Contract sprayers and larger growers need to treat fields that are too wet, steep or small for a tractor. We want to offer them a battery quadcopter that sprays crops.

1. Volume: 500 aircraft a year.
2. Payload: 35 L of spray liquid, 35 kg. Take-off mass with a full tank: 90 kg at most.
3. Lift at full throttle: at least 1.6 times the loaded weight.
4. Loaded hover with the spray on: 0.13 h from one pack, at 9.3 kW from a 52 V supply.
5. It takes our standard pack: 14 cells, 51.8 V, 30 Ah, 300 A (500 A for 10 s), 12 kg. The body is 118 x 246 mm and about 290 mm high. A groove 39.4 mm wide and 11 mm deep runs up the middle of each 118 mm side. The plug overhangs one top edge and points down.
6. It works from a 3.5 m square pad, turning rotors included.
7. One person folds it by hand, without tools, to 1.1 x 1.3 m in plan for a pickup bed. It must refuse to start with an arm unlocked.
8. Spray: 10 L/min or more in all, over a swath of 6 m or more. Droplet size must be adjustable in flight, independently of flow. Flow must stop if power fails.
9. Tank and battery are changed in the field by hand, without tools.
10. It follows the ground and detects obstacles ahead and behind.
11. Electrics to IP67. Everything outside stands sun, dust, washing down and farm chemicals.
12. Vibration from the rotors must not set the covers ringing at any flying speed.

Our shop saws, turns, mills, bends, welds, prints, coats and assembles. Regular suppliers cover plastics and rubber moulding, all common casting methods, forging, extrusion, stamping, sheet work, gears, composites, circuit boards and standard parts.

The designer's answer:

**What the load asks of each rotor**

With the 12 kg pack I budget 37 kg for the aircraft, so it takes off at 72 kg. Each rotor carries 72 x 9.81 / 4 = 177 N in hover. I design mounts and arms for 350 N of full thrust at each corner.

**Rotors, arms and folding**

1. *Rotor size: 1.32 m, on a 1.53 m square.* I estimate 10.1 N m at 1,660 rpm for a loaded hover. That is 4 x 10.1 x 174 rad/s = 7.0 kW at the shafts. Hover power goes roughly as one over diameter, so 1.0 m rotors would need 9.3 kW at the shafts alone and leave nothing for losses or spray. Rotors of 1.65 m would fill the pad, but their arms grow by about 226 mm and fold to 1.37 m long. The chosen rotors sweep 1.53 + 1.32 = 2.85 m.

2. *Arms fold along the body on leaning hinges.* Level hinges at one height would bring the front and rear tubes to the same place. I lean the fold axes 7 degrees toward the nose and set the front pair higher. Folded, the front tubes pass about 145 mm clear above the rear ones. The rear arms fold first. Saddles in the motor mounts take out the arm's 4.5 degree slope, so the rotors stand upright.

3. *Arm tube: carbon fibre, 42 x 38 mm.* Where it leaves the cast root, full thrust bends it with 350 N x 620 mm = 217 N m. Its section modulus is 2,400 mm3, which gives 90 MPa. Cables run inside, with a hose beside them in the rear arms, coiled to give the length that folding takes.

4. *Latch: an over-centre lever.* A screwed sleeve takes several turns on each arm and can be left half tight. The lever is open or shut. It rests 8 degrees past centre, and its cam presses on a pad backed by nine disc springs. I estimate 1,900 N between the faces, against 770 N that full thrust takes off. A nylon catch snaps over the tube as a second lock, and a sensor reads the shut lever and blocks arming.

**Motor and propeller**

5. *Direct drive.* A geared motor would be smaller but adds gears to keep out of the spray. At 60 rpm/V the motor gives 0.159 N m per ampere: 12.7 N m at 80 A and 23.8 N m at 150 A. Hover needs 10.1 N m, and 2,300 rpm about 20 N m. The lower of two 6002 bearings takes the thrust; the upper one floats on a wave washer. Bell and stator carrier are turned from 6061-T6.

6. *Blades: moulded glass-filled nylon.* Eight blades an aircraft make 4,000 a year, too many to lay up by hand. A blade pulls 5.1 kN at 2,300 rpm by estimate. Across the 40 mm eye that is 5,100 / ((40 - 12) x 14) = 13 MPa on average; I estimate 43 MPa at the bore's edge. Sections up to 14 mm thick would form voids in one shot, so a core is moulded first and the blade over it. Each blade swings on one bolt for folding.

**A frame around a tank that lifts out**

7. *Tank ahead, battery behind.* The tank's middle lies about 60 mm ahead of the rotors' centre and the battery 218 mm behind it. Their moments, 2,100 and 2,600 kg mm, nearly balance when full. Both drop in from above. The tank stands on three load cells with 2.5 mm of play in its guides, so it is weighed freely. Its own weight would not keep it there if the aircraft tipped or dropped sharply, so a ball-lock pin on each side reaches 8.5 mm into a pocket in its flank. With 4 mm round it, the pin leaves the cells free. The pins stand about 115 mm behind the tank's middle. Upside down, the front of a full tank would therefore lift until the front guides stop it, up to 64 mm below the pins. The guides then take 38 x 9.81 x 115 / 64 = 670 N between them. Each pin takes half of that, 335 N, and across it half the weight, 186 N: about 380 N in all.

8. *Box beams and cast corners.* Welding 6061-T6 would soften it at the corners, where the arms load it most. Instead, A356 sockets reach into side beams of 55 x 20 x 2 mm and cross beams of 50 x 30 x 2 mm, bonded and bolted. The rear end is the front end turned over, so two castings serve four corners.

9. *Skids.* Two bent 25 x 1.5 mm tubes, joined by braces, carry rubber feet.

**Spray that can be metered and shut off**

10. *Spinning discs.* With pressure nozzles, droplet size changes with flow. A disc sets it by speed. One hangs under each rear rotor, 1.53 m apart. At 6 L/min and 12,000 rpm a disc takes 0.1 kg/s x 1,257 rad/s x (0.039 m)2 = 0.19 N m; its motor is rated at 0.2 N m. The ring over the vanes reaches out to 45 mm, and liquid that its rim catches can raise the torque to 0.25 N m.

11. *Pumps under the tank.* Two 10 L/min pumps, their valves and the meter lift out with it. The valves close without power, so the tank cannot siphon empty. To free the tank, one opens two dry-break couplings and one plug, and pulls the two pins.

**Power, signals and water**

12. The battery drops onto a socket at the rear. Two 50 mm2 leads feed a heavy-copper board that supplies four motor controllers. Pumps, avionics and standby each have a fuse, so a fault in the wet gear does not stop the flight controller. Boards are potted and plugs sealed. The motors stay open for cooling, with drains, so their windings and lead joints are potted in resin. Radars look ahead, behind and down.

**How the pieces are made**

- Hinge sockets, arm roots, motor mounts and leg brackets: investment cast A356. Their hollows and angles come from the mould; only working faces and holes are cut.
- Covers: injection-moulded ASA, 2.5 mm thick, for sun.
- Guides, clips, guards and tees: injection-moulded nylon, with draft.
- Tank: rotationally moulded HDPE, 3 mm, with turned rings welded on for filler and sump.
- Hub, hub plate and latch lever: milled 7075-T6.
- Decks: laser-cut and bent 5052, stiffened by welded gussets. The brackets for the tank's pins are bent from the same sheet, each with a turned bush welded on.
- Bought: motor sets, controllers, bearings, carbon tubes, pumps, valves, meter, radars and flight electronics.

**Assembly and service**

1. Bond and bolt the frame; fit the tail deck, guides, clips and, for the tank, the two side seats and the brackets for its pins.
2. Fit skids and braces, then the tank's front seat, the nose deck and both potted boards.
3. Build each arm with its motor and hang it on its hinge bolt.
4. Fit the latches and shim each pad until the shut lever sinks it 0.6 mm. Fit the propellers, plug in the arms and close the covers.
5. Build and leak-test the tank, drop it in, pin it, connect it, and add the battery.

For a blade change, four screws and two bolts free the hub plate. The outlet filter comes out by hand under its own cap once the tank is empty.

**Check against the brief**

1. 500 a year: the processes suit it; not costed.
2. Payload and mass: 72 kg by budget. Adding up the pieces, I estimate about 5.5 kg more, 77.5 kg; both are under 90 kg. Tank volume is to be measured.
3. Lift: estimated at 350 N a rotor, 1.98 times the weight at 72 kg and 1.84 at 77.5 kg; to be tested.
4. Hover: 9.3 kW for 0.13 h uses 1.21 of the pack's 1.55 kWh. At 77.5 kg the draw rises to 9.3 x (77.5/72)^1.5 = 10.4 kW. The time still fits, but the power target is missed until those 5.5 kg come out. No piece but the pack weighs that much, so I ask the buyer: may hover draw 10.4 kW, or slightly more with the stiffening below? At 10.4 kW, 0.13 h takes 1.35 kWh.
5. Pack: the fit is met; rails at most 39 mm wide reach 10 mm into its grooves of 39.4 x 11 mm, and lead in a pack that comes down 8 mm off its place. The current is not settled: full throttle draws an estimated 490 A of the 500 A allowed for 10 s, so it must be measured and the controllers limited to suit.
6. Pad: met, 2.85 m of 3.5 m.
7. Folded: the size is met, about 0.95 x 1.10 m over the blades against 1.1 x 1.3 m. Levers and clips need no tools; whether one person can work them by hand is to be tested. The start lock is provided.
8. Spray: 12 L/min by rating, but at top speed the disc motors then run at about 95 % of their rated torque, and at up to 127 % with the ring's rim. The rim must be cut back or a stronger motor chosen; flow, swath and droplets to be tested. Without power the valves shut the flow; dripping from the hoses beyond them is to be tested.
9. Tank and battery: met without tools, but a full tank weighs 38 kg and needs two people.
10. Sensing: provided; to be tested.
11. IP67, sun, dust, washing down and chemicals: to be tested. In the open motors, varnish and drainage alone would not be dust-tight and would miss IP67, so their windings and lead joints are potted in resin. How hot they run in it is to be tested.
12. Covers: missed. Blades pass at up to 77 Hz, and I estimate the tail cover's first mode at 79 Hz. That margin is thin. The nose and the tail's deck are stiffened only to stay above the rotors' own 38 Hz, so the blades' passing may still excite them. Both covers and the decks under them need first modes well above 77 Hz. The ribs, gussets and sheet for that, and the weight that they add, have still to be worked out; then all are to be tested.

Other weak spots: a quadcopter cannot stay up on three rotors; I have to ask the buyer whether it needs a parachute. Nothing senses a tank pin that was left out, so the pilot has to look for both before take-off, until a sensor on each that blocks arming is added. The pins keep the tank in, but in a sharp drop its front can lift by an estimated 30 mm and fall back on its load cell; guides, pins and cell have to be tested for that. As the tank empties, the balance moves aft and the rear rotors carry more than the front ones. Wear of 0.1 mm in a latch costs about a seventh of its force, so a wear limit for new shims must be set. Nylon blades soften when warm and wet, so their eyes need a fatigue test. The two bus plugs on each board are alike, so their cables are cut and tied too short to swap.

I have not yet put the stiffer nose and tail, the smaller disc rims or stronger disc motors, and the tank pins' sensors into the model that follows. They must be in, and the hover power and the parachute settled with the buyer, before I release it.

design.py (build123d, millimetres) builds the pieces and their assembly, and ends with product, the parts list, where each made piece names the folder of its shop programs. Its other words: bodies: what moves as one, the first standing still; joins: how the copies of a body hold; joints: a tree, each at 0 in the pose drawn; stops: copies that meet at the end of a range; followers: pushed along until they touch; cables: drawn only; order: each copy with the way it comes from, and how far; show: about six seconds of the product at work; limbs: a latch, tab or flap that bends as part of its piece; carries: the load of its use; yearly: how many are made in a year; spec: the ratings, loads, sizes and flows of such a product; drives: what moves each axis; tools: tool points with their payload; balances: it walks, flies, swims or balances. Part 1 of 6:

FILE: design.py
"""Crop-spraying quadcopter: 35 L drop-in tank, plug-in battery, four folding arms, two centrifugal nozzles.

x runs to the tail, y to the aircraft's right, z up. Arms are numbered 1 front right, 2 front left, 3 rear left, 4 rear right.
Tank and battery stand seated; their slides lift them out by TANK_LIFT and BATTERY_LIFT.
"""
import math
from collections import namedtuple
from functools import cache

from build123d import *


# ---- Layout
MID_Z = 515  # height of the frame's centre and of the arm tubes under the motors
BEAM_TILT = 11  # the side beams fall toward the tail
FOLD_TILT = 7  # the fold axes lean toward the nose
SWEEP = 40  # a spread arm, from the cross axis
PIVOT_X, PIVOT_Y = 303, 242
REACH = 700  # fold axis to rotor axis, along the arm
TUBE_OFFSET = 20  # fold axis to tube axis
FOLD_RANGE, LINK_RANGE, LEVER_RANGE, BLADE_RANGE, ROD_RANGE = 130, 22.5, 57.5, 103, 90
TANK_LIFT, BATTERY_LIFT, STOW_SKEW = 333, 627, 20
ROTOR_ANGLES = {1: 40, 2: -31, 3: 46, 4: -40}
ROTOR_WAYS = {1: 1, 2: -1, 3: 1, 4: -1}  # 1 is anticlockwise; like rotors stand on the diagonals, so that yaw can be steered
DRAFT = 1
WALL = 2.5  # mouldings
SHEET, BEND_RADIUS = 1.9, 2
DECK_T, DECK_BEND = 3.04, 3.5
CAST_STOCK = 0.5  # on cast faces that are milled

# ---- Frame
BEAM_LENGTH, BEAM_W, BEAM_H, BEAM_WALL, BEAM_Y = 500, 20, 55, 2, 160
CROSS_LENGTH, CROSS_W, CROSS_H = 260, 30, 50
CROSS_WINDOW, CROSS_WINDOW_Y, CROSS_WINDOW_R = (42, 34), 68, 12  # cable way
SPIGOT_LENGTH, TANG_LENGTH, TANG_SLOT, PLUG_PLAY = 38, 80, 21, 0.25  # spigots and tangs are bedded in epoxy, and each takes four bolts
END_WALL, SPIGOT_RELIEF, SOCKET_BLEND = 10, 2.5, 9  # the wall behind a spigot, and the radii at its root and at the tang's block
SPIGOT_WAY, SPIGOT_WAY_R, SPIGOT_BOLTS = (21, 23), 4, [(y, z) for y in (101, 121) for z in (16.6, -16.6)]  # the lined cable way, and bolts (y, z)
DECK_BOLT_Y, DECK_BOLT_Z, DECK_BOLT_D = 20, 9, 5.8
CRUSH_D, CRUSH_HOLE = 8, 8.1  # sleeves keep the bolts from crushing the tubes
LIMITER_FLANGE = (12, 1)  # flanged sleeves take the nuts' load off the nylon guides
BEAM_BOLT_SPAN = 18  # bolts pass above and below the cables
TANG_BOLT_X, TANG_TIP_BOLT_X, TANK_GUIDE_X, SEAT_X, CLIP_X = 218, 184, 134, 55, 213
CLIP_WIDTH, CLIP_WALL, CLIP_BASE, CLIP_WRAP, CLIP_LIP, LIP_FLARE = 28, 3.8, 4.5, 220, 10, 30  # a clip lets its tube go at about 50 N
JAW_ROOT, CLIP_JAW_RANGE, CATCH_JAW_RANGE = 45, 4, 7
GUIDE_WALL, RAIL_W, RAIL_REACH, RAIL_BELOW, RAIL_TOP = 3, 39, 37, 48, 522
CAPTURE, HORN_W, HORN_FROM, HORN_TOP, BATTERY_PLAY = 8, 72, 507, 543, 1  # rails and horns catch a pack that comes down CAPTURE off its place
TANK_GUIDE, TANK_PLAY = (-13, 24, -31, 31, 46), 2.5  # from x, to x, from z, to z, reach; the gap takes the moulding's scatter and swell
SEAT_WALL, SEAT_WIDTH, SEAT_TOP, SEAT_LEG, SEAT_SHELF = 5, 44, 543, 66, 27
FRONT_SEAT_WIDTH, FRONT_SEAT_LEG, FRONT_SEAT_SHELF, FRONT_SEAT_TOP, FRONT_CELL_X = 56, 32, 65, 30, 69
TANK_BRACKET, PIN_BUSH = (18.5, 533, 606, 18, 9), (18, 10.1, 11.5)  # reach, height of the step, top, half widths of plate and foot; outside, bore, length
TANK_PIN_Z, TANK_PIN_D, TANK_PIN_NOSE, TANK_PIN_OUT = 590, 10, 12, 30  # ball-lock pins hold the tank down
PIN_POCKET = (3, 171, 6)  # half width of its floor, the floor's y, and its round border; a pin has 4 of play in it
CELL_D, CELL_H, CELL_BUTTON, CELL_BALL, CELL_PAD = 20, 11, 3, 2, 28  # the pad swivels on a ball, CELL_BUTTON under its face

# ---- Arm hinge and latch, from the fold axis: x along the arm, y toward the fold's inside
ROOT_H, PLATE_T, FLANGE_T, FORK_PLAY = 50, 1, 8, 0.08
PIN_D, PIN_LENGTH, PIN_THREAD, PIN_HEAD, PIN_WASHER = 10, 70, (8, 13), (16, 7), (20, 10.5, 2)  # ISO 7379 shoulder screw and ISO 7089 washers
HINGE_BUSH, BUSH_PROUD = (12, 15), 0.7  # outside and length; its end centres the friction plate
KNUCKLE_R, LUG_R, BUTT_Y, LATCH_WALL, SOCKET_WALL, SOCKET_SIDE = 12, 15, -48, 7, 4, 19
ROOT_BODY, COLLAR_END, COLLAR_D, TUBE_START, COLLAR_BOLT_X = 32, 80, 50, 14, 64
CABLE_WAY, CABLE_WAY_Y, CABLE_WAY_R, LINER_T = (22, 33), -25, 10, 1
TUBE_D, TUBE_BORE, TUBE_BOND, BOND = 42, 38, 0.2, 0.1
EAR_H, EAR_FACE, EAR_END, EAR_LAND = 38, 13, -63, 8
LINK_PIN, CAM_PIN = (-22, -55), (33, -58)
LATCH_PIN, LATCH_PIN_THREAD, LATCH_PIN_HEAD, LATCH_WASHER = (6, 45), (5, 9.5), (10, 4.5), (12, 6.4, 1.6)  # ISO 7379 shoulder screws and ISO 7089 washers
LATCH_BUSH = (8, 10)  # outside and length; two in the socket's ear and two in the lever
CAM_R, CAM_THROW, PAST_CENTRE = 8, 4, 8
LATCH_PAD, PAD_STEM, PAD_Y, PAD_SEAT, EAR_BACK, PAD_LIFT = (12, 3), 6, -57, 11, 3.5, 0.6  # the pad slides in the root's ear; a clip stops it after PAD_LIFT
DISC_SPRING, DISC_PACKS, DISCS_NESTED = (12.5, 6.2, 0.7), 3, 3  # DIN 2093 A 12.5; the stack is 7.2 high when free, and gives 1900 N at 6.55
PAD_SHIM, PAD_CLIP = (12, 6.1, 0.5), (9.3, 4, 0.7)  # DIN 988, chosen from 0.1 to 1 so that the shut lever sinks the pad by PAD_LIFT; DIN 6799
LINK_EYE, LINK_WEB, LINK_BACK, LINK_FRONT, LINK_PLAY = 6.5, 10, 7, 44, 0.6  # the play takes the scatter of the cast ears and of the bends
LEVER_OUTLINE = ((0, 0), (-3, 7), (24, 7, 5), (31, 13, 5), (45, 13, 2), (48, 10, 5), (63, 10, 2), (79, -9, 2), (77, -14, 2), (42, -2, 40), (2, -17, 1))
LEVER_TAPER_FROM, LEVER_TIP_H, LEVER_SLOT, LEVER_SLOT_AT = 14, 18, (18, 3.5), (38, 2)
CATCH_X, CATCH_W, CATCH_WALL, CATCH_WRAP, CATCH_LIP, CATCH_SCREW_Z = 89, 12, 3.2, 240, 6, 6  # the lever's safety catch lets the tube go at about 25 N
SENSOR, SENSOR_X, SENSOR_Y, SENSOR_EAR, SENSOR_SCREW_Z, SENSOR_WAY = (12, 5, 36), 46, -45.5, 2.5, 14, 6  # on the root, 0.5 under the shut lever

# ---- Motor pod, from the tube's axis under the rotor: x outward, z up
MOUNT_TOP, MOUNT_T, MOUNT_D, MOUNT_STOCK = 36, 4.5, 70, 1
SADDLE_XS, SADDLE_W, STRAP_SCREW_Y, STRAP_T, STRAP_EAR, STRAP_GAP = (0, -62), 14, 28, 3.5, 6.5, 1
DOWEL_D, DOWEL_LENGTH, DOWEL_PROUD, DOWEL_HOLE = 4, 12, 3, 3.97  # keeps the mount from turning on the tube
TUBE_PAST, TUBE_PORT_X, TUBE_PORT = 12, -108, (40, 15)
PILOT_D, PILOT_H, MOTOR_SCREW_R = 40, 2, 28
BEARING_BORE, BEARING_D, BEARING_W, BEARING_RACE, BEARING_ZS = 15, 32, 9, 20.4, (42, 69)  # 6002
PRELOAD_WASHER = (31.5, 26.5, 0.3, 1.2)  # outside, bore, strip, fitted height; it lifts the upper bearing's floating outer ring by about 80 N
CARRIER_D, CARRIER_WINDOW, SPOKE_W, DRAIN_D, DRAIN_X = 75, (21, 32), 11, 5, 13
STATOR_BORE, STATOR_D, STATOR_Z, STATOR_H, STATOR_TEETH, COIL_HEAD = 70, 108, 56, 22, 24, 6
MAGNET_BORE, MAGNET_D, MAGNET_H, MAGNET_POLES = 109, 120, 24, 28
BELL_D, BELL_RIM, BELL_ROOF, BELL_TOP, BELL_PAD, BELL_PAD_D, BELL_BOSS, BELL_BOSS_D = 124, 46, 90, 93, 98, 60, 104, 30
BELL_VENTS, VENT, VENT_R, VENT_Z, BELL_STEP = 10, (14, 16, 3.5), 55, 86, (84, 0.8)  # the vented crown is set back from the rim: height, depth
COLLAR_R, CAP_T = 10, 3
ESC, ESC_X, ESC_FINS, ESC_SCREW_Y = (58, 90, 32), -99, 8, 34
GUARD_R, GUARD_RIM, GUARD_LEDGE, GUARD_FLOOR, GUARD_BACK, GUARD_HALF, GUARD_DRAFT = 67, 43, 12, -37, -136, 49, 2
KEEL_TOP, KEEL_BOTTOM = (-132, 58, 43, 34), (-116, 47, 29, 22)  # back, front, half width, nose radius
BUMPER_TOP, BUMPER_BOTTOM = (10, 64, 21, 8), (10, 56, 15, 8)  # on the keel's nose, in the same terms
GUARD_WINDOW, GUARD_SIDE_SCREW, GUARD_LUG = (-30, 30, 21), (-114, 27), (9, 12)  # from x, to x, sill; x, z; width and depth of the mount's lug for that screw
GUARD_SCREWS, HOSE_HOLE_X, HOSE_HOLE, GUARD_FLOOR_T, GUARD_RIB_XS = (20, 52), 34, (26, 14), 3.1, (-108, -90, -72)
ESC_PLUG, PLUG_INSERT, PLUG_SEAL, ESC_PLUG_X = (26, 14, 6), (22, 10, 9), 0.06, -104

# ---- Propeller
BLADE_PIVOT, HUB_T, HUB_R, HUB_PLATE_T, HUB_SCREWS, HUB_POST = 42, 10, 15, 5, (10, 21), (32, 12)
EYE_D, EYE_H, BUSH_D, WASHER_D, HUB_SLOT = 40, 14, 12, 30, (52, 14)
WAVE_WASHER, WAVE_GAP, SHIM_T = (24, 13, 0.5), 1, 0.91  # 1.8 high when free; through a steel shim it presses the blade on its acetal washer
EYE_RUN_OUT = 2  # beyond its washers the eye falls by so much to the neck
# radius, leading edge, trailing edge, pitch angle, thickness, droop, thickness of the edges, where along the chord it is thickest.
# Thick sections inboard resist twist, and a heavy nose with a thin tail keeps the mass near the lift, against flutter.
BLADE_ROWS = ((47, 18, -18, 0, 13, 0, 5.5, 0.5), (66, 16, -18, 5, 12.5, 0, 5.5, 0.48), (90, 18, -29, 13, 11, 0, 4, 0.4), (120, 21, -51, 17, 10, -1, 2, 0.34),
              (160, 24, -72, 18, 9.4, -1.5, 1.2, 0.28), (205, 26, -83, 17, 9, -1.5, 1, 0.24), (255, 27, -84, 16, 8.5, -1, 1, 0.21), (305, 28, -77, 15, 8, -0.5, 1, 0.19),
              (360, 29, -62, 14, 7.4, 0, 1, 0.17), (440, 30, -51, 12, 6.5, 0.5, 1, 0.16), (520, 30, -40, 10.5, 6.1, 1, 1, 0.16), (580, 30, -32, 9.5, 5.6, 1, 1, 0.16),
              (615, 29, -29, 8.5, 5, 0, 1, 0.18), (638, 10, -31, 8, 3.8, -5, 1, 0.25), (652, -13, -35, 7, 2.6, -13, 1, 0.3), (661, -30, -39, 7, 1.6, -21, 1, 0.3))
CAMBER = 0.03  # highest at a third of the chord and flat at the tail, so that the air hardly twists the blade
CORE_ROWS, CORE_SHARE, CORE_EYE = 12, 0.4, (33, 5.4)  # the thick sections are moulded in two shots, so that they have no voids: the first fills this share of their thickness
CORE_PIP_D, CORE_PIP_ROWS = 4, (4, 6, 8, 9, 10)  # pips hold the core in the middle of the second mould
BLADE_CONE, BLADE_STEPS = 1, (0, 0.05, 0.16, 0.3, 0.5, 0.75, 1)  # the cone eases the root in flight, and keeps a sagging tip off the arm

# ---- Landing gear; a hoop lies in a plane that leans in toward the top and toes in toward the tail
SKID_D, SKID_WALL, SKID_BEND, SKID_Y, SKID_SPLAY, SKID_TOE = 25, 1.5, 90, 239, 8.5, 2
SKID_NOSE, SKID_TAIL, FRONT_LEAN, REAR_LEAN, KNEE_H, KNEE_LEAN = -450, 406, 17.3, 21, 308, 4
HUMP_FROM, HUMP_TO, HUMP_H, HUMP_ANGLE = -237, 177, 116, 47
FOOT_D, FOOT_BORE, FOOT_LENGTH, FOOT_XS, FOOT_RIBS = 38, 24.4, 48, (-303, 244), 4
SLEEVE_D, SLEEVE_DRAIN, SLEEVE_FROM, SLEEVE_TO, SLEEVE_BOLT, BRACKET_FLANGE, BRACKET_SCREWS = 32, 21, 13, 54, 39, (36, 56, 5), (11, 22)
BRACE_D, BRACE_WALL, BRACE_HS, BRACE_SET = 20, 1.5, {"front": 283, "rear": 254}, 15
TEE_ANGLE, TEE_LENGTH, TEE_REACH, TEE_WALL, TEE_GAP = 82, 56, 54, 3, 0.4
TEE_BOLTS, TEE_BRACE_BOLT = ((22, 23), (23, -17)), 42

# ---- Covers. Outlines run from the nose over the top, or over the right side, to the tail
NOSE_SIDE = ((-484, 480), (-481, 620), (-434, 667), (-356, 686), (-264, 694), (-150, 694), (-146, 480))
NOSE_FACETS = (((-264, 90, 694), (-200, 176, 631), (-395, 176, 620)), ((-356, 90, 688), (-478, 76, 622), (-392, 176, 620)),
               ((-481, 76, 620), (-388, 176, 620), (-391, 179, 480)), ((-388, 176, 620), (-200, 176, 620), (-200, 179, 480)))
NOSE_RIM_SIDE = ((-356, 470), (-348, 603), (-338, 614), (-238, 614), (-225, 600), (-120, 582))
NOSE_RIM_FRONT = ((0, 532), (100, 532), (136, 489), (178, 508))
NOSE_OPENING = ((-264, 100), (-183, 172), (-183, 230))
NOSE_CHANNEL, NOSE_STEP = ((-440, 662), (-250, 685), 50), ((-450, 648), (-408, 663), 38)
NOSE_CHEEK, CHEEK_TURN, CHEEK_BANK = ((118, 541), (118, 597), (185, 597), (185, 541)), 20, 28
PEG, PEG_TOP, PEG_D, PEG_TAPER = (-280, 150), 701, 27, 6
LAMP, LAMP_SPAN, LAMP_D = (-408, 139, 569), 15, 16
TAIL_SIDE = ((196, 370), (200, 565), (285, 559), (345, 541), (402, 517), (418, 503), (421, 370))
TAIL_FACETS = (((200, 165, 566), (200, 177, 554), (345, 177, 524)), ((345, 165, 541), (362, 176, 506), (418, 64, 503)),
               ((362, 176, 506), (418, 64, 503), (421, 66, 370)), ((200, 176, 506), (362, 176, 506), (362, 179, 370)))
TAIL_RIM_SIDE = ((150, 512), (343, 501), (350, 360))
TAIL_RIM_FRONT = ((0, 405), (30, 405), (32, 383), (48, 383), (178, 417))
TAIL_OPENING = ((340, 42), (328, 57), (286, 57), (286, 124), (279, 131), (215, 131), (215, 230))
TAIL_CHANNEL = ((300, 548), (400, 515), 40)
TAIL_PANEL, PANEL_DEPTH, PANEL_BANK, TAIL_LINE = ((62, 407), (78, 476), (88, 484), (162, 481), (162, 431)), 4, 55, (70, 3, 471)
TAIL_RIB, TAIL_RIB_T = ((348.5, 545), (348.5, 520), (353, 516), (377, 415), (392, 415), (392, 545)), 2  # a web from each outer boss down the skirt
WING_PAD, WING_PAD_AT = (20, 12, 20), (232, 143)  # on the battery guides' horns; the cover's wings press on them
COVER_ROUND, WELL_D, BOSS_D, INSERT = 6, 11, 10, (5, 8)
NOSE_DECK_Z, TAIL_DECK_Z, DECK_TAB, POST_D, POST_LENGTH, LONG_POST = 562, 418, 86, 7, 80, 100
NOSE_DECK = ((-333, DECK_TAB / 2), (-333, 128), (-390, 128), (-462, 52))
OUTER_TAB, GUSSET_Y, GUSSET_TOP, GUSSET_TIP, GUSSET_TENON = (94, 128), 29, 591, -410, (-380, -356)  # they keep the nose's first mode above the rotors' speed
TAIL_TAB_TOP, TAIL_GUSSET_Y, TAIL_GUSSET_TIP, TAIL_GUSSET_TENON = 485, 111, 369, (340, 360)  # the same for the tail
TAIL_DECK = ((334, DECK_TAB / 2), (334, 138), (354, 138), (398, 68), (408, 36))
NOSE_POSTS, TAIL_POSTS = ((-355, 118), (-420, 66)), ((345, 128), (392, 44))
SHELF_Z, SHELF_END, SOCKET_X, SOCKET_SCREW_X, SOCKET_SCREW_Y = 495, 284, 304, 298, 34
BELLY, BELLY_Z, BELLY_RIM = ((-326, 122), (-356, 171), (-386, 171), (-409, 109), (-442, 109), (-477, 73)), 533, 10
BELLY_WINDOW, BELLY_WINDOW_X, BELLY_WINDOW_R = (16, 40), -346, 7  # for the camera's leads
TANK_SOCKET, TANK_SOCKET_D = (-344, -62), 16  # under the belly, where a hand reaches it

# ---- Electronics
BOARD_T, BOARD_CORNER, BOARD_HOLE, STANDOFFS = 2, 3, 3.2, {"nose": 30, "tail": 6}
TRAY_WALL, TRAY_GAP, TRAY_BOSS, POTTING = 1.6, 0.5, (7, 4), 4  # each board lies potted in a tray, POTTING deep over its top
POWER_BOARD, POWER_BOARD_X, POWER_BOARD_HOLES = (50, 208), 360, ((13, 98), (-19, 98), (0, 36))  # the holes of one half
SIGNAL_BOARD, SIGNAL_BOARD_X, SIGNAL_BOARD_HOLES = (68, 110), -368, ((29, 50), (-29, 50))
TERMINAL, TERMINAL_X, TERMINAL_Y, TERMINAL_PINS, TERMINAL_PITCH, TERMINAL_HOLE = (16, 16, 14), 10, 15, 6, 2.54, 1.5  # an M8 press-fit bush for each pole
LUG_PALM, LUG_BARREL, LUG_REACH, LUG_WASHER = (20, 4), (14, 26), 18, (16, 8.4, 1.6)  # a 90 degree tube lug for 50 mm2: width and thickness, diameter and length, screw to barrel
SHROUD, SHROUD_X, SHROUD_R = (44, 58, 26), 2, 5  # stands in the potting, round both terminals
BOOT_WALL, BOOT_SKIRT, BOOT_LIP, BOOT_GRIP = 2, 8, 4, 0.25  # the boot is stretched over the shroud and the leads
ARM_SOCKET, ARM_SOCKET_YS, POLE_X, POLE_HOLE, ARM_PLUG = (28, 16, 14), (54, 71.5), 7.5, 5, (26, 14, 24)
CAPACITOR_D, CAPACITOR_AT = 12.5, (13, 38.7)  # four bulk capacitors
POWER_PLUG_Y, POWER_PLUG_XS, RADAR_PLUG_Y = 87, (-14, -3, 11), 98  # the pack's data plug stands opposite the radars'
MAIN_LEAD_D, CORE_D, PAIR_D = 13, 6.5, 3  # over the insulation: 50 mm2, 10 mm2, and a screened CAN pair with its drain
SIGNAL_PLUG_Y, SIGNAL_PLUG_XS, SIGNAL_PLUG_X, SIGNAL_PLUG_YS = 45.5, (-15.5, -5.5, 6.5, 18.5), -25, (-32.5, -19.5, -5.5, 8, 20.5, 34)
WIDE_PITCH, WIDE_ROW_GAP, WIDE_SHROUD, WIDE_LATCH, WIDE_H = 2.5, 4, (6.5, 5), 2, 10  # a second series of sealed plugs, whose shroud adds so much to its field of pins
FLIGHT_UNIT, FLIGHT_UNIT_X, MODULE, MODULE_AT, EAR_REACH, EAR_T = (44, 66, 22), -434, (34, 40, 18), (-370, 86), 5, 3
FRONT_RADAR, FRONT_RADAR_X, REAR_RADAR, REAR_RADAR_X, RADAR_SCREW_Y = (60, 60, 78), -405, (56, 56, 71), 380, 18
RADIO_ANTENNA, RADIO_ANTENNA_AT, ANTENNA_STUD, ANTENNA_NUT = (12, 34), (-371, 155), (8, 8), (13, 4)  # under the belly, behind the skirts of the nose cover
TERRAIN_RADAR, CAMERA_Z, CAMERA_D = (84, 62, 26), 452, 34

# ---- Battery
BATTERY, BATTERY_Z, BATTERY_HEAD, BATTERY_GROOVE, PLUG, PLUG_NOSE = (118, 246, 249), 296, (122, 254, 37), 11, (56, 104), (22, 60, 24)
HANDLE_WELL, HEAD_SCREWS = (84, 196, 24), (47, 113)
CONTACT, CONTACT_T, CONTACT_Y = ((-6, 13), (20, 13), (20, 21), (6, 21), (6, 42, 3), (-6, 42, 3)), 5, 12  # the socket's two blades, from its foot

# ---- Tank
TANK_WALL, TANK_ROUND, TANK_BLEND, CHANNEL_HALF, CHANNEL_DEPTH, RECESS_DEPTH, BAND = 3, 10, 3, 38, 8, 6, (-170, 129)
TANK_TOP = ((-258, 560), (-258, 690), (-135, 726), (50, 720), (138, 631), (138, 560))
TANK_TOP_PLAN = ((-258, 100), (-160, 185), (88, 185), (138, 118))
TANK_TOP_FACETS = (((-135, 85, 726), (-78, 185, 651), (-160, 185, 622)), ((-135, 85, 726), (50, 85, 720), (-78, 185, 651)))
SHOULDER_SLOPE, LOBE_FROM, LOBE_TOP = 7, 12, 625
TANK_BODY = ((-222, 640), (-222, 300), (-185, 268), (-38, 268), (40, 305), (138, 400), (138, 640))
TANK_BODY_PLAN = ((-222, 90), (-187, 118), (-50, 127), (103, 118), (138, 90))  # the flanks lean from the middle rib
TANK_BODY_FACETS = (((-185, 70, 268), (-38, 70, 268), (-38, 127, 305)), ((-38, 70, 268), (-38, 127, 305), (40, 127, 332)),
                    ((40, 100, 305), (138, 100, 400), (40, 127, 335)))
TANK_PANELS = (((-146, 459), (-146, 544), (-66, 536), (-66, 459)), ((-34, 459), (-34, 530), (64, 520), (64, 459)),
               ((-146, 318), (-146, 427), (-66, 427), (-66, 340)), ((-34, 345), (-34, 427), (64, 427), (64, 405), (0, 345)))
PANEL_FLOOR = 123  # the panels lie level in the leaning flanks: sunk at the rib, and standing out at their far ends
TANK_GROOVES, GROOVE_HALF = (-52, 52), 12
REAR_PANEL, REAR_PANEL_DEPTH, REAR_CHANNEL, REAR_GROOVE = ((56, 572), (56, 610), (104, 610), (104, 572)), 10, (26, 570, 650, 6.5), (150, 478, 488, 3)
NECK, NECK_TILT, NECK_D, NECK_BORE, NECK_PITCH = (-70, 99, 745), 17, 165, 138, 4
NECK_CORE, NECK_LIP, NECK_RING, NECK_RING_BORE = 160.6, 4, 18, 148  # a threaded ring is welded on the neck
LID_D, LID_SKIRT, LID_RIBS, LID_RIB_H, LID_MOUTH = 182, 22, 8, 9, (166.6, 2)  # the mouth is bored plain, to pass over the neck
SPONGE_T, SPONGE_SQUEEZE, GASKET_T, GASKET_SQUEEZE = 4, 1.2, 3, 0.5  # the cap's sponge gasket seals at about 120 N
SUMP_D, SUMP_FLANGE, SUMP_BORE, SUMP_H, SUMP_SCREW = 56, (76, 11), 34, 15, 22
FILTER_D, FILTER_PITCH, FILTER_LIP, FILTER_THREAD, FILTER_CAP_D, FILTER_GASKET = 48, 1.5, 2.5, 9.5, 55, (46, 39, 2)
CHAMBER_R, SHELF_T = 20, 3
PORT_Z, PORT_D, PORT_REACH, PUMP_INLET, MANIFOLD_Z = 233, 20, 40, 12, 207
PUMP_D, PUMP_LENGTH, PUMP_OUTLET, METER, METER_X, SPRAY_UNIT, SPRAY_UNIT_X = 38, 84, 14, (40, 128, 24), 88, (40, 70, 18), -62
PUMP_SPOUT, METER_SPOUT, SPOUT_D, VALVE, VALVE_COIL, COUPLING = 34, 12, 10, (18, 24, 66), (22, 30), (17, 26)  # a valve's diameter and ends, from the pump's axis
WATERWAY, PLUNGER_D, VALVE_LIFT = 7, 9, 8.5

# ---- Spray rod and nozzle, from the rod's pivot
FORK_DROP, FORK_BASE, FORK_CHEEK, FORK_SCREW, FORK_SKEW = 23, 6, 4, 20.5, 25
CRADLE, FORK_POST_D, FORK_POST_PLAY, CRADLE_KEEL = (-25, 16), 8, 0.4, (-33, -24)  # the strap that carries a fork: its ends along the arm, its posts, and its keel's heights
ROD_D, ROD_WALL, ROD_STUB, ROD_LENGTH = 18, 2, 14, 92
ROD_PORT, ROD_PORT_Z, ROD_PLUG, RUBBER_GRIP = 8, -32, 8, 0.5  # the motor's lead enters below the fork, clear of all that swings
HEAD_D, HEAD_CONE, HEAD_END, BASE_TOP, BASE_END, NECK_END = 50, (-78, -92), -142, -132, -152, -160
PASSAGE_R, PASSAGE_D, BARB_D, BARB_TOP, BARB_LENGTH = 18, 4.5, 7, -42, 14
HOSE_D, LIP_SEAL, DUCT_RING = 10, (9, 5, 2), (4.5, 1.5)  # the shaft's seal (outside, bore, width) and the passage's O-ring (bore, cord)
NOZZLE_MOTOR, NOZZLE_SHAFT, NOZZLE_SCREW_R = (27.6, 42), 5, 8
DISC_D, DISC_Z, DISC_VANES, VANE_H, RING_D, RING_BORE = 80, -170, 18, 4, 90, 42

# ---- Standard threads: pitch, cap head (diameter, height), button head, key, lock nut (across flats, height of hexagon, whole height)
FINE_PITCH = {10: 1, 12: 1, 16: 1, 20: 1.5}
PITCH = {3: 0.5, 4: 0.7, 5: 0.8, 6: 1, 8: 1.25} | FINE_PITCH
CAP_HEAD = {3: (5.5, 3), 4: (7, 4), 5: (8.5, 5), 6: (10, 6), 8: (13, 8)}
BUTTON_HEAD = {3: (5.7, 1.65), 4: (7.6, 2.2), 5: (9.5, 2.75), 6: (10.5, 3.3), 8: (14, 4.4)}
KEY = {3: 2, 4: 2.5, 5: 3, 6: 4, 8: 5}
LOCK_NUT = {4: (7, 3.2, 5), 5: (8, 4.7, 6.2), 8: (13, 6.8, 9.2)}


# ======== Helpers
X, Y, Z = Vector(1, 0, 0), Vector(0, 1, 0), Vector(0, 0, 1)
SIDES = (1, -1)
Drill = namedtuple("Drill", "at along d depth tap ream", defaults=(0, False))  # tap: length of the thread, d being its size


def sin(degrees):
    return math.sin(math.radians(degrees))


def cos(degrees):
    return math.cos(math.radians(degrees))


def tan(degrees):
    return math.tan(math.radians(degrees))


def spot(place, *point):
    """A point given in a place's coordinates."""
    return (place * Pos(*point)).position


def heading(place, *way):
    return spot(place, *way) - place.position


def facing(point, way):
    """A place at a point whose z points that way."""
    return Plane(origin=Vector(point), z_dir=Vector(way)).location


def mirrored(points):
    """A whole outline from its half at positive y."""
    return [*points, *((x, -y) for x, y in reversed(points) if y)]


def four(x, y):
    return [(a * x, b * y) for a in SIDES for b in SIDES]


def outline(points, plane=Plane.XY, radius=0):
    """A closed outline; a third number rounds that corner, radius rounds all."""
    with BuildSketch(plane) as sketch:
        with BuildLine():
            Polyline(*[p[:2] for p in points], close=True)
        make_face()
        for p in points:
            if r := (p[2] if len(p) > 2 else radius):
                fillet(sketch.vertices().sort_by_distance((*p[:2], 0))[0], r)
    return sketch.sketch


def prism(points, plane, start, end, radius=0, taper=0, mode=Mode.ADD):
    """An outline extruded from start to end along the plane's normal."""
    return extrude(outline(points, plane.offset(start), radius), abs(end - start), dir=plane.z_dir * math.copysign(1, end - start), taper=taper, mode=mode)


def turned(points, place=Location(), mode=Mode.ADD):
    """A section (radius, z) revolved about a place's z."""
    return revolve(outline(points, Plane(place * Plane.XZ.location)), Axis(place.position, heading(place, 0, 0, 1)), mode=mode)


def rod(start, way, d, length, taper=0, mode=Mode.ADD):
    """A round boss or hole from a point, narrowing by taper."""
    return turned([(0, 0), (d / 2, 0), (d / 2 - length * tan(taper), length), (0, length)], facing(start, way), mode)


def drilled(holes):
    """Cuts drilled holes with their points; threads are plain, at the major diameter."""
    for hole in holes:
        core = (hole.d - PITCH[hole.d] if hole.tap else hole.d) / 2
        mouth = [(hole.d / 2, 0), (hole.d / 2, hole.tap), (core, hole.tap)] if hole.tap else [(core, 0)]
        turned([(0, 0), *mouth, (core, hole.depth), (0, hole.depth + core / tan(59))], facing(hole.at, hole.along), Mode.SUBTRACT)


SIDE_VIEW = Plane(origin=(0, 0, 0), x_dir=X, z_dir=-Y)  # outlines (x, z), extruded toward -y
FRONT_VIEW = Plane.YZ  # outlines (y, z), extruded toward +x


def side_faces(points):
    return [((a[0], 0, a[1]), (b[0], 0, b[1]), (a[0], 1, a[1])) for a, b in zip(points, points[1:])]


def plan_faces(points):
    return [((*a, 0), (*b, 0), (*a, 1)) for a, b in zip(points, points[1:])]


def both_sides(facets):
    return [tuple((x, side * y, z) for x, y, z in facet) for facet in facets for side in SIDES]


def faceted(facets, inside, radius, wall=0):
    """A convex body round a point, bounded by planes through three corners each, with rounded edges.
    wall: its surface moved inward by so much."""
    core = Solid.make_box(2000, 2000, 2000, Plane(Vector(inside) - Vector(1000, 1000, 1000)))
    for a, b, c in ([Vector(p) for p in facet] for facet in facets):
        out = (b - a).cross(c - a).normalized()
        out *= math.copysign(1, out.dot(a - Vector(inside)))
        core = core.split(Plane(a - out * radius, z_dir=out), keep=Keep.BOTTOM)
    return core.offset_3d([], radius - wall)


def dished(points, plane, radius):
    """A cutter for a recess with a round border: a flat outline, thickened by radius."""
    face = outline(points, plane).face()
    return Solid.extrude(face, plane.z_dir * 30).offset_3d([], radius)


# ======== Places
FRAME = Pos(0, 0, MID_Z) * Rot(0, BEAM_TILT, 0)
PIVOT_RISE = (REACH * sin(SWEEP) + TUBE_OFFSET * cos(SWEEP)) * sin(FOLD_TILT)
FRONT = Pos(-PIVOT_X, 0, MID_Z + PIVOT_RISE) * Rot(0, -FOLD_TILT, 0)  # the front end frame, between its fold axes
REAR = Pos(PIVOT_X, 0, MID_Z - PIVOT_RISE) * Rot(0, 180 - FOLD_TILT, 0)  # the same, turned over
ENDS = {"front": FRONT, "rear": REAR}
CORNERS = {1: ("front", 1), 2: ("front", -1), 3: ("rear", -1), 4: ("rear", 1)}
BEAM_IN_END = FRONT.inverse() * FRAME
ARM_PITCH = math.degrees(math.asin(sin(SWEEP) * sin(FOLD_TILT)))
ARM_ROLL = math.degrees(math.atan(cos(SWEEP) * tan(FOLD_TILT)))
FORK_H = ROOT_H + 2 * PLATE_T + FORK_PLAY
SOCKET_H = ROOT_H + 2 * (PLATE_T + FLANGE_T)
BEAM_IN, BEAM_OUT = BEAM_Y - BEAM_W / 2, BEAM_Y + BEAM_W / 2


def hinge_in_end(side):
    return Plane(origin=(0, side * PIVOT_Y, 0), x_dir=(-sin(SWEEP), side * cos(SWEEP), 0), z_dir=(0, 0, -side)).location


HINGES = {k: ENDS[end] * hinge_in_end(side) for k, (end, side) in CORNERS.items()}
UPRIGHT = {k: round(heading(HINGES[k], 0, 0, 1).Z) for k in CORNERS}  # which way a hinge's z points


def pod_place(k):
    out = heading(HINGES[k], 1, 0, 0)
    return Plane(origin=spot(HINGES[k], REACH, -TUBE_OFFSET, 0), x_dir=(out.X, out.Y, 0), z_dir=Z).location


PODS = {k: pod_place(k) for k in CORNERS}
ROTORS = {k: Pos(PODS[k].position) * Rot(0, 0, ROTOR_ANGLES[k]) for k in CORNERS}
TUBE_IN_POD = {"front": Rot(0, ARM_PITCH, 0), "rear": Rot(0, -ARM_PITCH, 0)}


def beam_z(x):
    return MID_Z - x * tan(BEAM_TILT)


def beam_bolts(x):
    """A pair of bolts through a side beam, one above the other, as (x, z)."""
    return [(x, beam_z(x) + way * BEAM_BOLT_SPAN) for way in SIDES]


CLIP_DROP = -spot(BEAM_IN_END, 0, 0, 0).Z - (spot(BEAM_IN_END, 0, 0, 0).X - CLIP_X) * tan(BEAM_TILT + FOLD_TILT)


def clip_bolts(end):
    return [(p.X, p.Z) for p in (spot(ENDS[end], CLIP_X, 0, -CLIP_DROP + way * BEAM_BOLT_SPAN) for way in SIDES)]


def skid_place(side):
    """The plane of a hoop: x along the ground tube, y up the legs."""
    along = Vector(cos(SKID_TOE), -side * sin(SKID_TOE), 0)
    up = Z * cos(SKID_SPLAY) - Z.cross(along) * side * sin(SKID_SPLAY)
    return Plane(origin=(0, side * SKID_Y, FOOT_D / 2), x_dir=along, z_dir=along.cross(up)).location


KNEE = Vector(SKID_TAIL - KNEE_H * tan(REAR_LEAN), KNEE_H)
LEG_TOPS = {"front": (Vector(SKID_NOSE, 0), Vector(sin(FRONT_LEAN), cos(FRONT_LEAN))), "rear": (KNEE, Vector(sin(KNEE_LEAN), cos(KNEE_LEAN)))}
LEG_SHINS = {"front": LEG_TOPS["front"], "rear": (Vector(SKID_TAIL, 0), Vector(-sin(REAR_LEAN), cos(REAR_LEAN)))}


def bracket_place(end, side):
    """Where a leg meets its socket: z down the leg, x the way that it leans. Also its angle to the socket's face."""
    start, way = spot(skid_place(side), *LEG_TOPS[end][0]), heading(skid_place(side), *LEG_TOPS[end][1])
    down = -heading(FRONT, 0, 0, 1)
    seat = start + way * ((ENDS[end].position + down * SOCKET_H / 2 - start).dot(down) / way.dot(down))
    return Plane(origin=seat, x_dir=way * down.dot(way) - down, z_dir=-way).location, down.get_angle(-way)


def bracket_flange(end):
    return Rot(0, -bracket_place(end, 1)[1], 0)


def tee_place(end, side):
    """Where a brace meets a leg: z up the leg, x toward the other hoop."""
    start, way = LEG_SHINS[end]
    up, inward = heading(skid_place(side), *way), -Y * side
    return Plane(origin=spot(skid_place(side), *(start + way * (BRACE_HS[end] / way.Y))), x_dir=inward - up * inward.dot(up), z_dir=up).location


def brace_length(end):
    return round(2 * (tee_place(end, 1).position.Y - BRACE_SET))


# ======== Frame
TANG_BOLTS = {way: beam_bolts(way * TANG_BOLT_X) + beam_bolts(way * TANG_TIP_BOLT_X) for way in SIDES}
SLEEVED_BOLTS = beam_bolts(SEAT_X) + beam_bolts(TANK_GUIDE_X) + clip_bolts("front") + clip_bolts("rear")


def side_beam_holes():
    rows = ((TANG_BOLTS[-1] + TANG_BOLTS[1] + SLEEVED_BOLTS, 5.3, BEAM_W + 1), (SLEEVED_BOLTS, CRUSH_HOLE, BEAM_WALL + 1))
    return [Drill(spot(FRAME.inverse(), x, BEAM_W / 2, z), -Y, d, depth) for bolts, d, depth in rows for x, z in bolts]


def make_side_beam():
    with BuildPart() as beam:
        with BuildSketch(Plane.YZ):
            Rectangle(BEAM_W, BEAM_H)
            Rectangle(BEAM_W - 2 * BEAM_WALL, BEAM_H - 2 * BEAM_WALL, mode=Mode.SUBTRACT)
        extrude(amount=BEAM_LENGTH / 2, both=True)
        drilled(side_beam_holes())
    return beam.part


def cross_beam_holes():
    return [Drill((-CROSS_W / 2, side * y, z), X, 5.3, CROSS_W + 1) for y, z in (*SPIGOT_BOLTS, (DECK_BOLT_Y, DECK_BOLT_Z)) for side in SIDES]


def cross_beam_sleeve_holes():
    return [Drill((-CROSS_W / 2, side * DECK_BOLT_Y, DECK_BOLT_Z), X, CRUSH_HOLE, BEAM_WALL + 1) for side in SIDES]


def make_cross_beam():
    with BuildPart() as beam:
        with BuildSketch(Plane.XZ):
            Rectangle(CROSS_W, CROSS_H)
            Rectangle(CROSS_W - 2 * BEAM_WALL, CROSS_H - 2 * BEAM_WALL, mode=Mode.SUBTRACT)
        extrude(amount=CROSS_LENGTH / 2, both=True)
        with BuildSketch(Plane.YZ):
            with Locations([(side * CROSS_WINDOW_Y, 0) for side in SIDES]):
                RectangleRounded(*CROSS_WINDOW, CROSS_WINDOW_R)
        extrude(amount=-CROSS_W, mode=Mode.SUBTRACT)
        drilled(cross_beam_holes() + cross_beam_sleeve_holes())
    return beam.part


LUG_FACE_FROM = PIVOT_Y - LUG_R  # beyond this the lugs are milled for the friction plates
EAR_OUT, SOCKET_POST = LINK_PIN[1] - LINK_EYE, spot(BEAM_IN_END, -BEAM_LENGTH / 2, 0, 0).X - 14


def on_hinge(x, y):
    """A point of the right-hand hinge in the plan of its end frame."""
    return tuple(spot(hinge_in_end(1), x, y, 0))[:2]


def socket_holes(side):
    hinge = hinge_in_end(side)
    holes = [Drill((0, side * PIVOT_Y, SOCKET_H / 2), -Z, PIN_D, SOCKET_H + 2, ream=True),
             Drill(spot(hinge, *LINK_PIN, 0) + Z * EAR_H / 2, -Z, LATCH_BUSH[0], EAR_H + 2, ream=True)]
    holes += [Drill((-CROSS_W / 2, side * y, z), X, 5.3, CROSS_W) for y, z in SPIGOT_BOLTS]
    holes += [Drill(spot(FRONT.inverse(), x, side * BEAM_OUT, z), -Y * side, 5.3, BEAM_W) for x, z in TANG_BOLTS[-1]]
    for end, frame in ENDS.items():  # one face takes a front leg, the other a rear leg
        flange = frame.inverse() * bracket_place(end, side)[0] * bracket_flange(end)
        holes += [Drill(spot(flange, x, y, 0), heading(flange, 0, 0, -1), 5, FLANGE_T + 7, FLANGE_T + 5) for x, y in four(*BRACKET_SCREWS)]
    return holes

@cache
def socket_casting():
    """The right-hand corner of an end frame: a hollow elbow with a spigot, a forked tang, two hinge lugs and the latch's ear."""
    shoulder, post = CROSS_LENGTH / 2, SOCKET_POST
    knee = (-SOCKET_SIDE, on_hinge(0, BUTT_Y)[1] - (-SOCKET_SIDE - on_hinge(0, BUTT_Y)[0]) / tan(SWEEP))
    butt, butt_in = on_hinge(0, BUTT_Y), on_hinge(0, BUTT_Y + LATCH_WALL)
    inner = -SOCKET_SIDE + SOCKET_WALL
    knee_in = (inner, butt_in[1] - (inner - butt_in[0]) / tan(SWEEP))
    beam = Plane(BEAM_IN_END * SIDE_VIEW.location)
    tang_h, tang_end = BEAM_H / 2 - BEAM_WALL - PLUG_PLAY, -BEAM_LENGTH / 2 + TANG_LENGTH
    top, low = spot(BEAM_IN_END, -BEAM_LENGTH / 2, 0, BEAM_H / 2), spot(BEAM_IN_END, -BEAM_LENGTH / 2, 0, -BEAM_H / 2)
    with BuildPart() as socket:
        for way in SIDES:
            with BuildSketch(Plane.XY.offset(way * (FORK_H / 2 - CAST_STOCK))):
                add(outline([(-SOCKET_SIDE, shoulder), (SOCKET_SIDE, shoulder), (post, BEAM_IN - 6), (post + 4, BEAM_IN), (post + 4, BEAM_OUT + 8),
                             (LUG_R * cos(20), PIVOT_Y + LUG_R * sin(20)), on_hinge(LUG_R * cos(14), -LUG_R * sin(14)), butt, knee]))
                with Locations((0, PIVOT_Y)):
                    Circle(LUG_R)
            extrude(amount=way * ((SOCKET_H - FORK_H) / 2 + CAST_STOCK))
            prism([(KNUCKLE_R - 1, way * (FORK_H / 2 - CAST_STOCK)), (LUG_R + 1, way * (FORK_H / 2 - CAST_STOCK)), (LUG_R + 1, way * (FORK_H / 2 + 1.5))],
                  Plane(hinge_in_end(1) * SIDE_VIEW.location), -LUG_R, 2 * LUG_R, mode=Mode.SUBTRACT)  # leads the arm in
        prism([(-SOCKET_SIDE, shoulder), (SOCKET_SIDE, shoulder), (post, BEAM_IN - 6), (post + 4, BEAM_IN), (post + 4, BEAM_IN + 2), (post, BEAM_IN + 2),
               (SOCKET_SIDE, shoulder + END_WALL), (inner, shoulder + END_WALL), knee_in, butt_in, butt, knee], Plane.XY, -FORK_H / 2, FORK_H / 2)
        prism([on_hinge(0, BUTT_Y + 1), on_hinge(0, EAR_OUT + EAR_LAND * sin(SWEEP)), on_hinge(-EAR_LAND * cos(SWEEP), EAR_OUT), on_hinge(-45, EAR_OUT), (inner - 1, knee[1])], Plane.XY, -EAR_H / 2, EAR_H / 2)
        for way in SIDES:  # the ear's edges clear the link's bends
            prism([(EAR_OUT, way * EAR_H / 2), (EAR_OUT + 1.5, way * EAR_H / 2), (EAR_OUT, way * (EAR_H / 2 - 1.5))], Plane(hinge_in_end(1) * FRONT_VIEW.location), -36, 0, mode=Mode.SUBTRACT)
        prism([(post, SOCKET_H / 2), (post + 8, SOCKET_H / 2), (top.X, top.Z), (low.X, low.Z), (post, low.Z)], SIDE_VIEW, -BEAM_IN, -BEAM_OUT)
        for way in SIDES:  # blends between the block and the flanges
            z = way * (FORK_H / 2 - CAST_STOCK)
            with BuildSketch(SIDE_VIEW.offset(6 - BEAM_IN)):
                add(outline([(post, z + way), (post - SOCKET_BLEND, z + way), (post - SOCKET_BLEND, z - way * SOCKET_BLEND), (post, z - way * SOCKET_BLEND)]))
                with Locations((post - SOCKET_BLEND, z - way * SOCKET_BLEND)):
                    Circle(SOCKET_BLEND, mode=Mode.SUBTRACT)
            extrude(amount=-BEAM_W - 6)
        prism([(-BEAM_LENGTH / 2, -tang_h), (tang_end, -tang_h, 3), (tang_end, tang_h, 3), (-BEAM_LENGTH / 2, tang_h)], beam,
              -BEAM_IN - BEAM_WALL - PLUG_PLAY, -BEAM_OUT + BEAM_WALL + PLUG_PLAY)
        prism([(-BEAM_LENGTH / 2 - 24, -TANG_SLOT / 2), (tang_end + 1, -TANG_SLOT / 2), (tang_end + 1, TANG_SLOT / 2), (-BEAM_LENGTH / 2 - 24, TANG_SLOT / 2)], beam,
              -BEAM_IN - BEAM_WALL - PLUG_PLAY, -BEAM_OUT - 1, mode=Mode.SUBTRACT)
        with BuildSketch(Plane.XZ.offset(-shoulder)):
            RectangleRounded(CROSS_W - 2 * (BEAM_WALL + PLUG_PLAY), CROSS_H - 2 * (BEAM_WALL + PLUG_PLAY), 1.5)
        extrude(amount=SPIGOT_LENGTH)
        chamfer(socket.faces().sort_by(Axis.Y)[0].edges(), 1)
        for way in SIDES:  # a rounded relief at the spigot's root; the cross beam's sides stop on the shoulder
            z, out = way * (CROSS_H / 2 - BEAM_WALL - PLUG_PLAY), way * 2.4 * SPIGOT_RELIEF
            prism([(shoulder - 1, z), (shoulder + SPIGOT_RELIEF, z, SPIGOT_RELIEF - 0.1), (shoulder + SPIGOT_RELIEF, z + out, SPIGOT_RELIEF - 0.1), (shoulder - 1, z + out)],
                  FRONT_VIEW, -2 * SOCKET_SIDE, 2 * SOCKET_SIDE, mode=Mode.SUBTRACT)
        with BuildSketch(Plane.XZ.offset(-shoulder - END_WALL - 1)):
            RectangleRounded(*SPIGOT_WAY, SPIGOT_WAY_R)
        extrude(amount=SPIGOT_LENGTH + END_WALL + 2, mode=Mode.SUBTRACT)
        wide, high = (size / 2 - 1 for size in SPIGOT_WAY)
        prism([(wide, shoulder + 1), (post - SOCKET_BLEND, BEAM_IN - 2), (wide, BEAM_IN - 2)], Plane.XY, -high, high, mode=Mode.SUBTRACT)  # the cables' way to the beam
    return socket.part


def hinge_socket(side, machined):
    with BuildPart() as socket:
        add(socket_casting() if side > 0 else socket_casting().mirror(Plane.XZ))
        if machined:
            prism(mirrored([(side * LUG_FACE_FROM, FORK_H / 2), (side * (PIVOT_Y + 2 * LUG_R), FORK_H / 2)]), FRONT_VIEW, -3 * LUG_R, 3 * LUG_R, mode=Mode.SUBTRACT)
            drilled(socket_holes(side))
    return socket.part


def make_hinge_socket_right(machined=True):
    return hinge_socket(1, machined)


def make_hinge_socket_left(machined=True):
    return hinge_socket(-1, machined)


def arm_clip_holes():
    seat = Rot(0, 0, DRAFT)
    return [Drill(spot(seat, 0, 0, way * BEAM_BOLT_SPAN), heading(seat, 0, 1, 0), 5.5, CLIP_BASE + 1) for way in SIDES]


def snap_section(r, wall, wrap, lip):
    """A ring that opens toward +x, with a flared lip at each end."""
    end = 180 - wrap / 2
    with BuildSketch(mode=Mode.PRIVATE) as section:
        with BuildLine():
            inner, outer = (Vector(cos(end), sin(end)) * radius for radius in (r, r + wall))
            flare = Vector(cos(LIP_FLARE), sin(LIP_FLARE)) * lip
            for way in SIDES:
                Polyline(*((p.X, way * p.Y) for p in (inner, inner + flare, outer + flare * 0.7, outer)))
            for p in (inner, outer):
                ThreePointArc(p, (-p.length, 0), (p.X, -p.Y))
        make_face()
    return section.sketch


def snap_ring(plane, width, wall, wrap, lip):
    """A clip for the arm's tube along a plane's normal, with draft inside and out."""
    shrink = width * tan(DRAFT)
    return loft([plane * snap_section(TUBE_D / 2, wall, wrap, lip), plane.offset(width) * snap_section(TUBE_D / 2 + shrink, wall - 2 * shrink, wrap, lip - shrink)], ruled=True)


CLIP_CENTRE = (PIVOT_Y + TUBE_OFFSET - BEAM_OUT, CLIP_DROP)


def make_arm_clip(machined=True):
    """The folded arm snaps into it. It stands on a strut from the beam's outer face."""
    centre, r = Vector(CLIP_CENTRE), TUBE_D / 2
    lean, half, shrink = -CLIP_WIDTH / 2, BEAM_H / 2, CLIP_WIDTH * tan(DRAFT)
    with BuildPart() as clip:
        snap_ring(Plane(origin=(lean, centre.X - shrink / 2, centre.Y), x_dir=Y, z_dir=X), CLIP_WIDTH, CLIP_WALL, CLIP_WRAP, CLIP_LIP)
        prism([(-shrink / 2, -half), (CLIP_BASE, -half), (CLIP_BASE, half - 2), (centre.X - r - 1, centre.Y - 1), (centre.X - r - 1.4, centre.Y + 3.5), (-shrink / 2, half + 1)],
              FRONT_VIEW, lean, -lean, taper=DRAFT)
        with BuildSketch(FRONT_VIEW.offset(lean)):
            add(outline([(2, -half + 0.5), (centre.X - r + 2, centre.Y - r + 8), (centre.X - r, centre.Y + 1), (2, half)]))
            with Locations(centre):
                Circle(r + 1.5, mode=Mode.SUBTRACT)
        extrude(amount=GUIDE_WALL)
        if machined:
            drilled(arm_clip_holes())
    return clip.part


def guide_tray(x0, x1, z0, z1, reach, inset=0):
    """A drafted block that stands on a beam's inner face, toward -y."""
    return extrude(outline([(x0 + inset, z0 + inset), (x1 - inset, z0 + inset), (x1 - inset, z1 - inset), (x0 + inset, z1 - inset)],
                           SIDE_VIEW.offset(inset), 5 - inset), reach, taper=-DRAFT if inset else DRAFT, mode=Mode.SUBTRACT if inset else Mode.ADD)


def guide_bolt_holes():
    for way in SIDES:
        rod((0, 0, way * BEAM_BOLT_SPAN), -Y, CRUSH_HOLE, GUIDE_WALL, mode=Mode.SUBTRACT)


def make_battery_guide():
    """A rail that runs in the battery's side groove; the groove's end rests on its top. Its tapered head leads the pack along the beam, the horn across."""
    side = BEAM_IN - BATTERY[1] / 2
    low, high, top = (z - beam_z(TANG_BOLT_X) for z in (HORN_FROM, HORN_TOP, RAIL_TOP + (side + 1.5) * tan(DRAFT)))
    horn, face = (-HORN_W / 2, HORN_W / 2, low, high, side - BATTERY_PLAY), BATTERY_PLAY - side
    half = [(RAIL_W / 2, -RAIL_BELOW, 5), (RAIL_W / 2, top - 2 * CAPTURE, 10), (RAIL_W / 2 - CAPTURE, top, 4)]
    rail = outline([*half, *((-x, z, r) for x, z, r in reversed(half))], SIDE_VIEW)
    with BuildPart() as guide:
        guide_tray(*horn)
        guide_tray(*horn, GUIDE_WALL)
        prism([(face - 0.5, top - 1), (face + CAPTURE + 1, high + 1), (face - 0.5, high + 1)], FRONT_VIEW, -HORN_W, HORN_W, mode=Mode.SUBTRACT)
        extrude(rail, RAIL_REACH, dir=-Y, taper=DRAFT)
        extrude(Pos(0, -GUIDE_WALL, 0) * offset(rail, -GUIDE_WALL - 0.4, mode=Mode.PRIVATE), RAIL_REACH, dir=-Y, taper=-DRAFT / 2, mode=Mode.SUBTRACT)
        for z in (-32, 0, 30):
            prism([(-RAIL_W / 2 + 1.5, z - 1.2), (RAIL_W / 2 - 1.5, z - 1.2), (RAIL_W / 2 - 1.5, z + 1.2), (-RAIL_W / 2 + 1.5, z + 1.2)], SIDE_VIEW, GUIDE_WALL, RAIL_REACH - 8, taper=DRAFT)
        guide_bolt_holes()
    return guide.part


def make_tank_guide():
    """A block whose slanted rim leads a corner of the tank."""
    corners = [Vector(x + TANG_BOLT_X, y - BEAM_IN) for x, y in TANK_BODY_PLAN[:2]]
    (x0, y0, _), (x1, y1, _) = (p + Z.cross(corners[1] - corners[0]).normalized() * TANK_PLAY for p in corners)
    with BuildPart() as guide:
        guide_tray(*TANK_GUIDE)
        guide_tray(*TANK_GUIDE, GUIDE_WALL)
        prism([(x0, y0), (x1, y1), (x1, y0)], Plane.XY, -40, 40, mode=Mode.SUBTRACT)
        guide_bolt_holes()
    return guide.part


def tank_seat_holes():
    bolts = [Drill((0, -SEAT_WALL, z - SEAT_TOP), Y, 5.5, SEAT_WALL + 1) for _, z in beam_bolts(SEAT_X)]
    return [*bolts, Drill((0, BEAM_W / 2, 0), -Z, 4.5, SEAT_WALL + 1)]


def angle_section(shelf, leg):
    return [(0, 0), (shelf, 0), (shelf, -SEAT_WALL), (SEAT_WALL, -SEAT_WALL), (SEAT_WALL, -leg), (0, -leg)]


def make_tank_seat():
    with BuildPart() as seat:
        prism([(y - SEAT_WALL, z) for y, z in angle_section(SEAT_SHELF, SEAT_LEG)], FRONT_VIEW, -SEAT_WIDTH / 2, SEAT_WIDTH / 2)
        drilled(tank_seat_holes())
    return seat.part


def front_seat_holes():
    bolts = [Drill((0, side * DECK_BOLT_Y, DECK_BOLT_Z - FRONT_SEAT_TOP), X, 5.5, SEAT_WALL + 1) for side in SIDES]
    return [*bolts, Drill((FRONT_CELL_X - CROSS_W / 2, 0, 0), -Z, 4.5, SEAT_WALL + 1)]


def make_front_seat():
    with BuildPart() as seat:
        prism(angle_section(FRONT_SEAT_SHELF, FRONT_SEAT_LEG), SIDE_VIEW, -FRONT_SEAT_WIDTH / 2, FRONT_SEAT_WIDTH / 2)
        drilled(front_seat_holes())
    return seat.part


def tank_bracket_holes():
    bolts = [Drill((0, 0, z), Y, 5.5, DECK_T + 1) for _, z in beam_bolts(SEAT_X)]
    return [*bolts, Drill((0, TANK_BRACKET[0], TANK_PIN_Z), Y, PIN_BUSH[1], DECK_T + 1)]


def make_tank_bracket():
    """It steps out from the beam past the tank's flank, and carries the pin that holds the tank down."""
    reach, step, top, wide, narrow = TANK_BRACKET
    low, inner, outer = SEAT_TOP - SEAT_LEG, DECK_BEND, DECK_BEND + DECK_T
    with BuildPart() as bracket:
        prism([(0, low), (DECK_T, low), (DECK_T, step, inner), (reach + DECK_T, step, outer), (reach + DECK_T, top), (reach, top), (reach, step + DECK_T, inner), (0, step + DECK_T, outer)],
              FRONT_VIEW, -wide, wide)
        for way in SIDES:  # the foot stands clear of the arm clip
            prism([(-1, low - 1), (outer, low - 1), (outer, step - 4), (-1, step - 4)], FRONT_VIEW, way * narrow, way * (wide + 1), mode=Mode.SUBTRACT)
        drilled(tank_bracket_holes())
    return bracket.part


def make_pin_bush():
    """Welded on the bracket's outer face."""
    return ring(*PIN_BUSH)


# ======== Landing gear
def skid_corners():
    run = HUMP_H / tan(HUMP_ANGLE)
    ends = [spot(skid_place(1).inverse() * bracket_place(end, 1)[0], 0, 0, SLEEVE_FROM) for end in ENDS]
    return [(ends[0].X, ends[0].Y), (SKID_NOSE, 0), (HUMP_FROM, 0), (HUMP_FROM + run, HUMP_H), (HUMP_TO - run, HUMP_H), (HUMP_TO, 0), (SKID_TAIL, 0),
            (KNEE.X, KNEE.Y), (ends[1].X, ends[1].Y)]


def skid_holes(side):
    """Through each leg, for its bracket and for its tee."""
    holes = []
    for end in ENDS:
        bracket, tee = (skid_place(side).inverse() * place for place in (bracket_place(end, side)[0], tee_place(end, side)))
        holes += [Drill(spot(bracket, -SKID_D / 2, 0, SLEEVE_BOLT), heading(bracket, 1, 0, 0), 5.3, SKID_D + 1), Drill(spot(tee, 0, -SKID_D / 2, 0), heading(tee, 0, 1, 0), 4.3, SKID_D + 1)]
    return holes


def skid_hoop(side):
    with BuildPart() as hoop:
        with BuildLine() as path:
            FilletPolyline(*skid_corners(), radius=SKID_BEND)
        with BuildSketch(Plane(origin=path.wire() @ 0, z_dir=path.wire() % 0)):
            Circle(SKID_D / 2)
            Circle(SKID_D / 2 - SKID_WALL, mode=Mode.SUBTRACT)
        sweep(path=path.wire())
        drilled(skid_holes(side))
    return hoop.part


def make_skid_hoop_right():
    return skid_hoop(1)


def make_skid_hoop_left():
    return skid_hoop(-1)


def make_foot():
    rib, root, half = 6, FOOT_D / 2 - 3, FOOT_LENGTH / 2
    starts = [-half + k * (FOOT_LENGTH - rib) / (FOOT_RIBS - 1) for k in range(FOOT_RIBS)]
    ribs = [p for z in starts for p in ((root, z), (FOOT_D / 2, z + 1, 1.5), (FOOT_D / 2, z + rib - 1, 1.5), (root, z + rib))]
    with BuildPart() as foot:
        turned([(FOOT_BORE / 2, -half), *ribs, (FOOT_BORE / 2, half)])
    return foot.part


BRACKET_PAD = SLEEVE_D / 2 + 1


def leg_bracket_holes(end):
    flange = bracket_flange(end)
    screws = [Drill(spot(flange, x, y, 0), heading(flange, 0, 0, 1), 5.5, BRACKET_FLANGE[2] + 1) for x, y in four(*BRACKET_SCREWS)]
    return [*screws, Drill((-BRACKET_PAD, 0, SLEEVE_BOLT), X, 5.3, 2 * BRACKET_PAD + 1)]


def leg_bracket(end, machined):
    flange = Plane(bracket_flange(end))
    with BuildPart() as bracket:
        turned([(0, -12), (SLEEVE_D / 2, -12), (SLEEVE_D / 2, SLEEVE_TO, 1.5), (0, SLEEVE_TO)])
        split(bisect_by=flange.offset(1))
        with BuildSketch(flange):
            RectangleRounded(*BRACKET_FLANGE[:2], 6)
        extrude(amount=BRACKET_FLANGE[2])
        rod((-BRACKET_PAD, 0, SLEEVE_BOLT), X, 12, 2 * BRACKET_PAD)
        bore = SKID_D / 2 + PLUG_PLAY
        turned([(0, -20), (SLEEVE_DRAIN / 2, -20), (SLEEVE_DRAIN / 2, SLEEVE_FROM), (bore, SLEEVE_FROM), (bore, SLEEVE_TO - 1), (bore + 1, SLEEVE_TO), (0, SLEEVE_TO)], mode=Mode.SUBTRACT)
        if machined:
            drilled(leg_bracket_holes(end))
    return bracket.part


def make_leg_bracket_front(machined=True):
    return leg_bracket("front", machined)


def make_leg_bracket_rear(machined=True):
    return leg_bracket("rear", machined)


def brace_bolt(end, side):
    """Where a tee's bolt passes through its brace, z along the bolt."""
    tee = tee_place(end, side)
    return facing(spot(tee * TEE_BRANCH, 0, 0, TEE_BRACE_BOLT), heading(tee, 0, 1, 0))
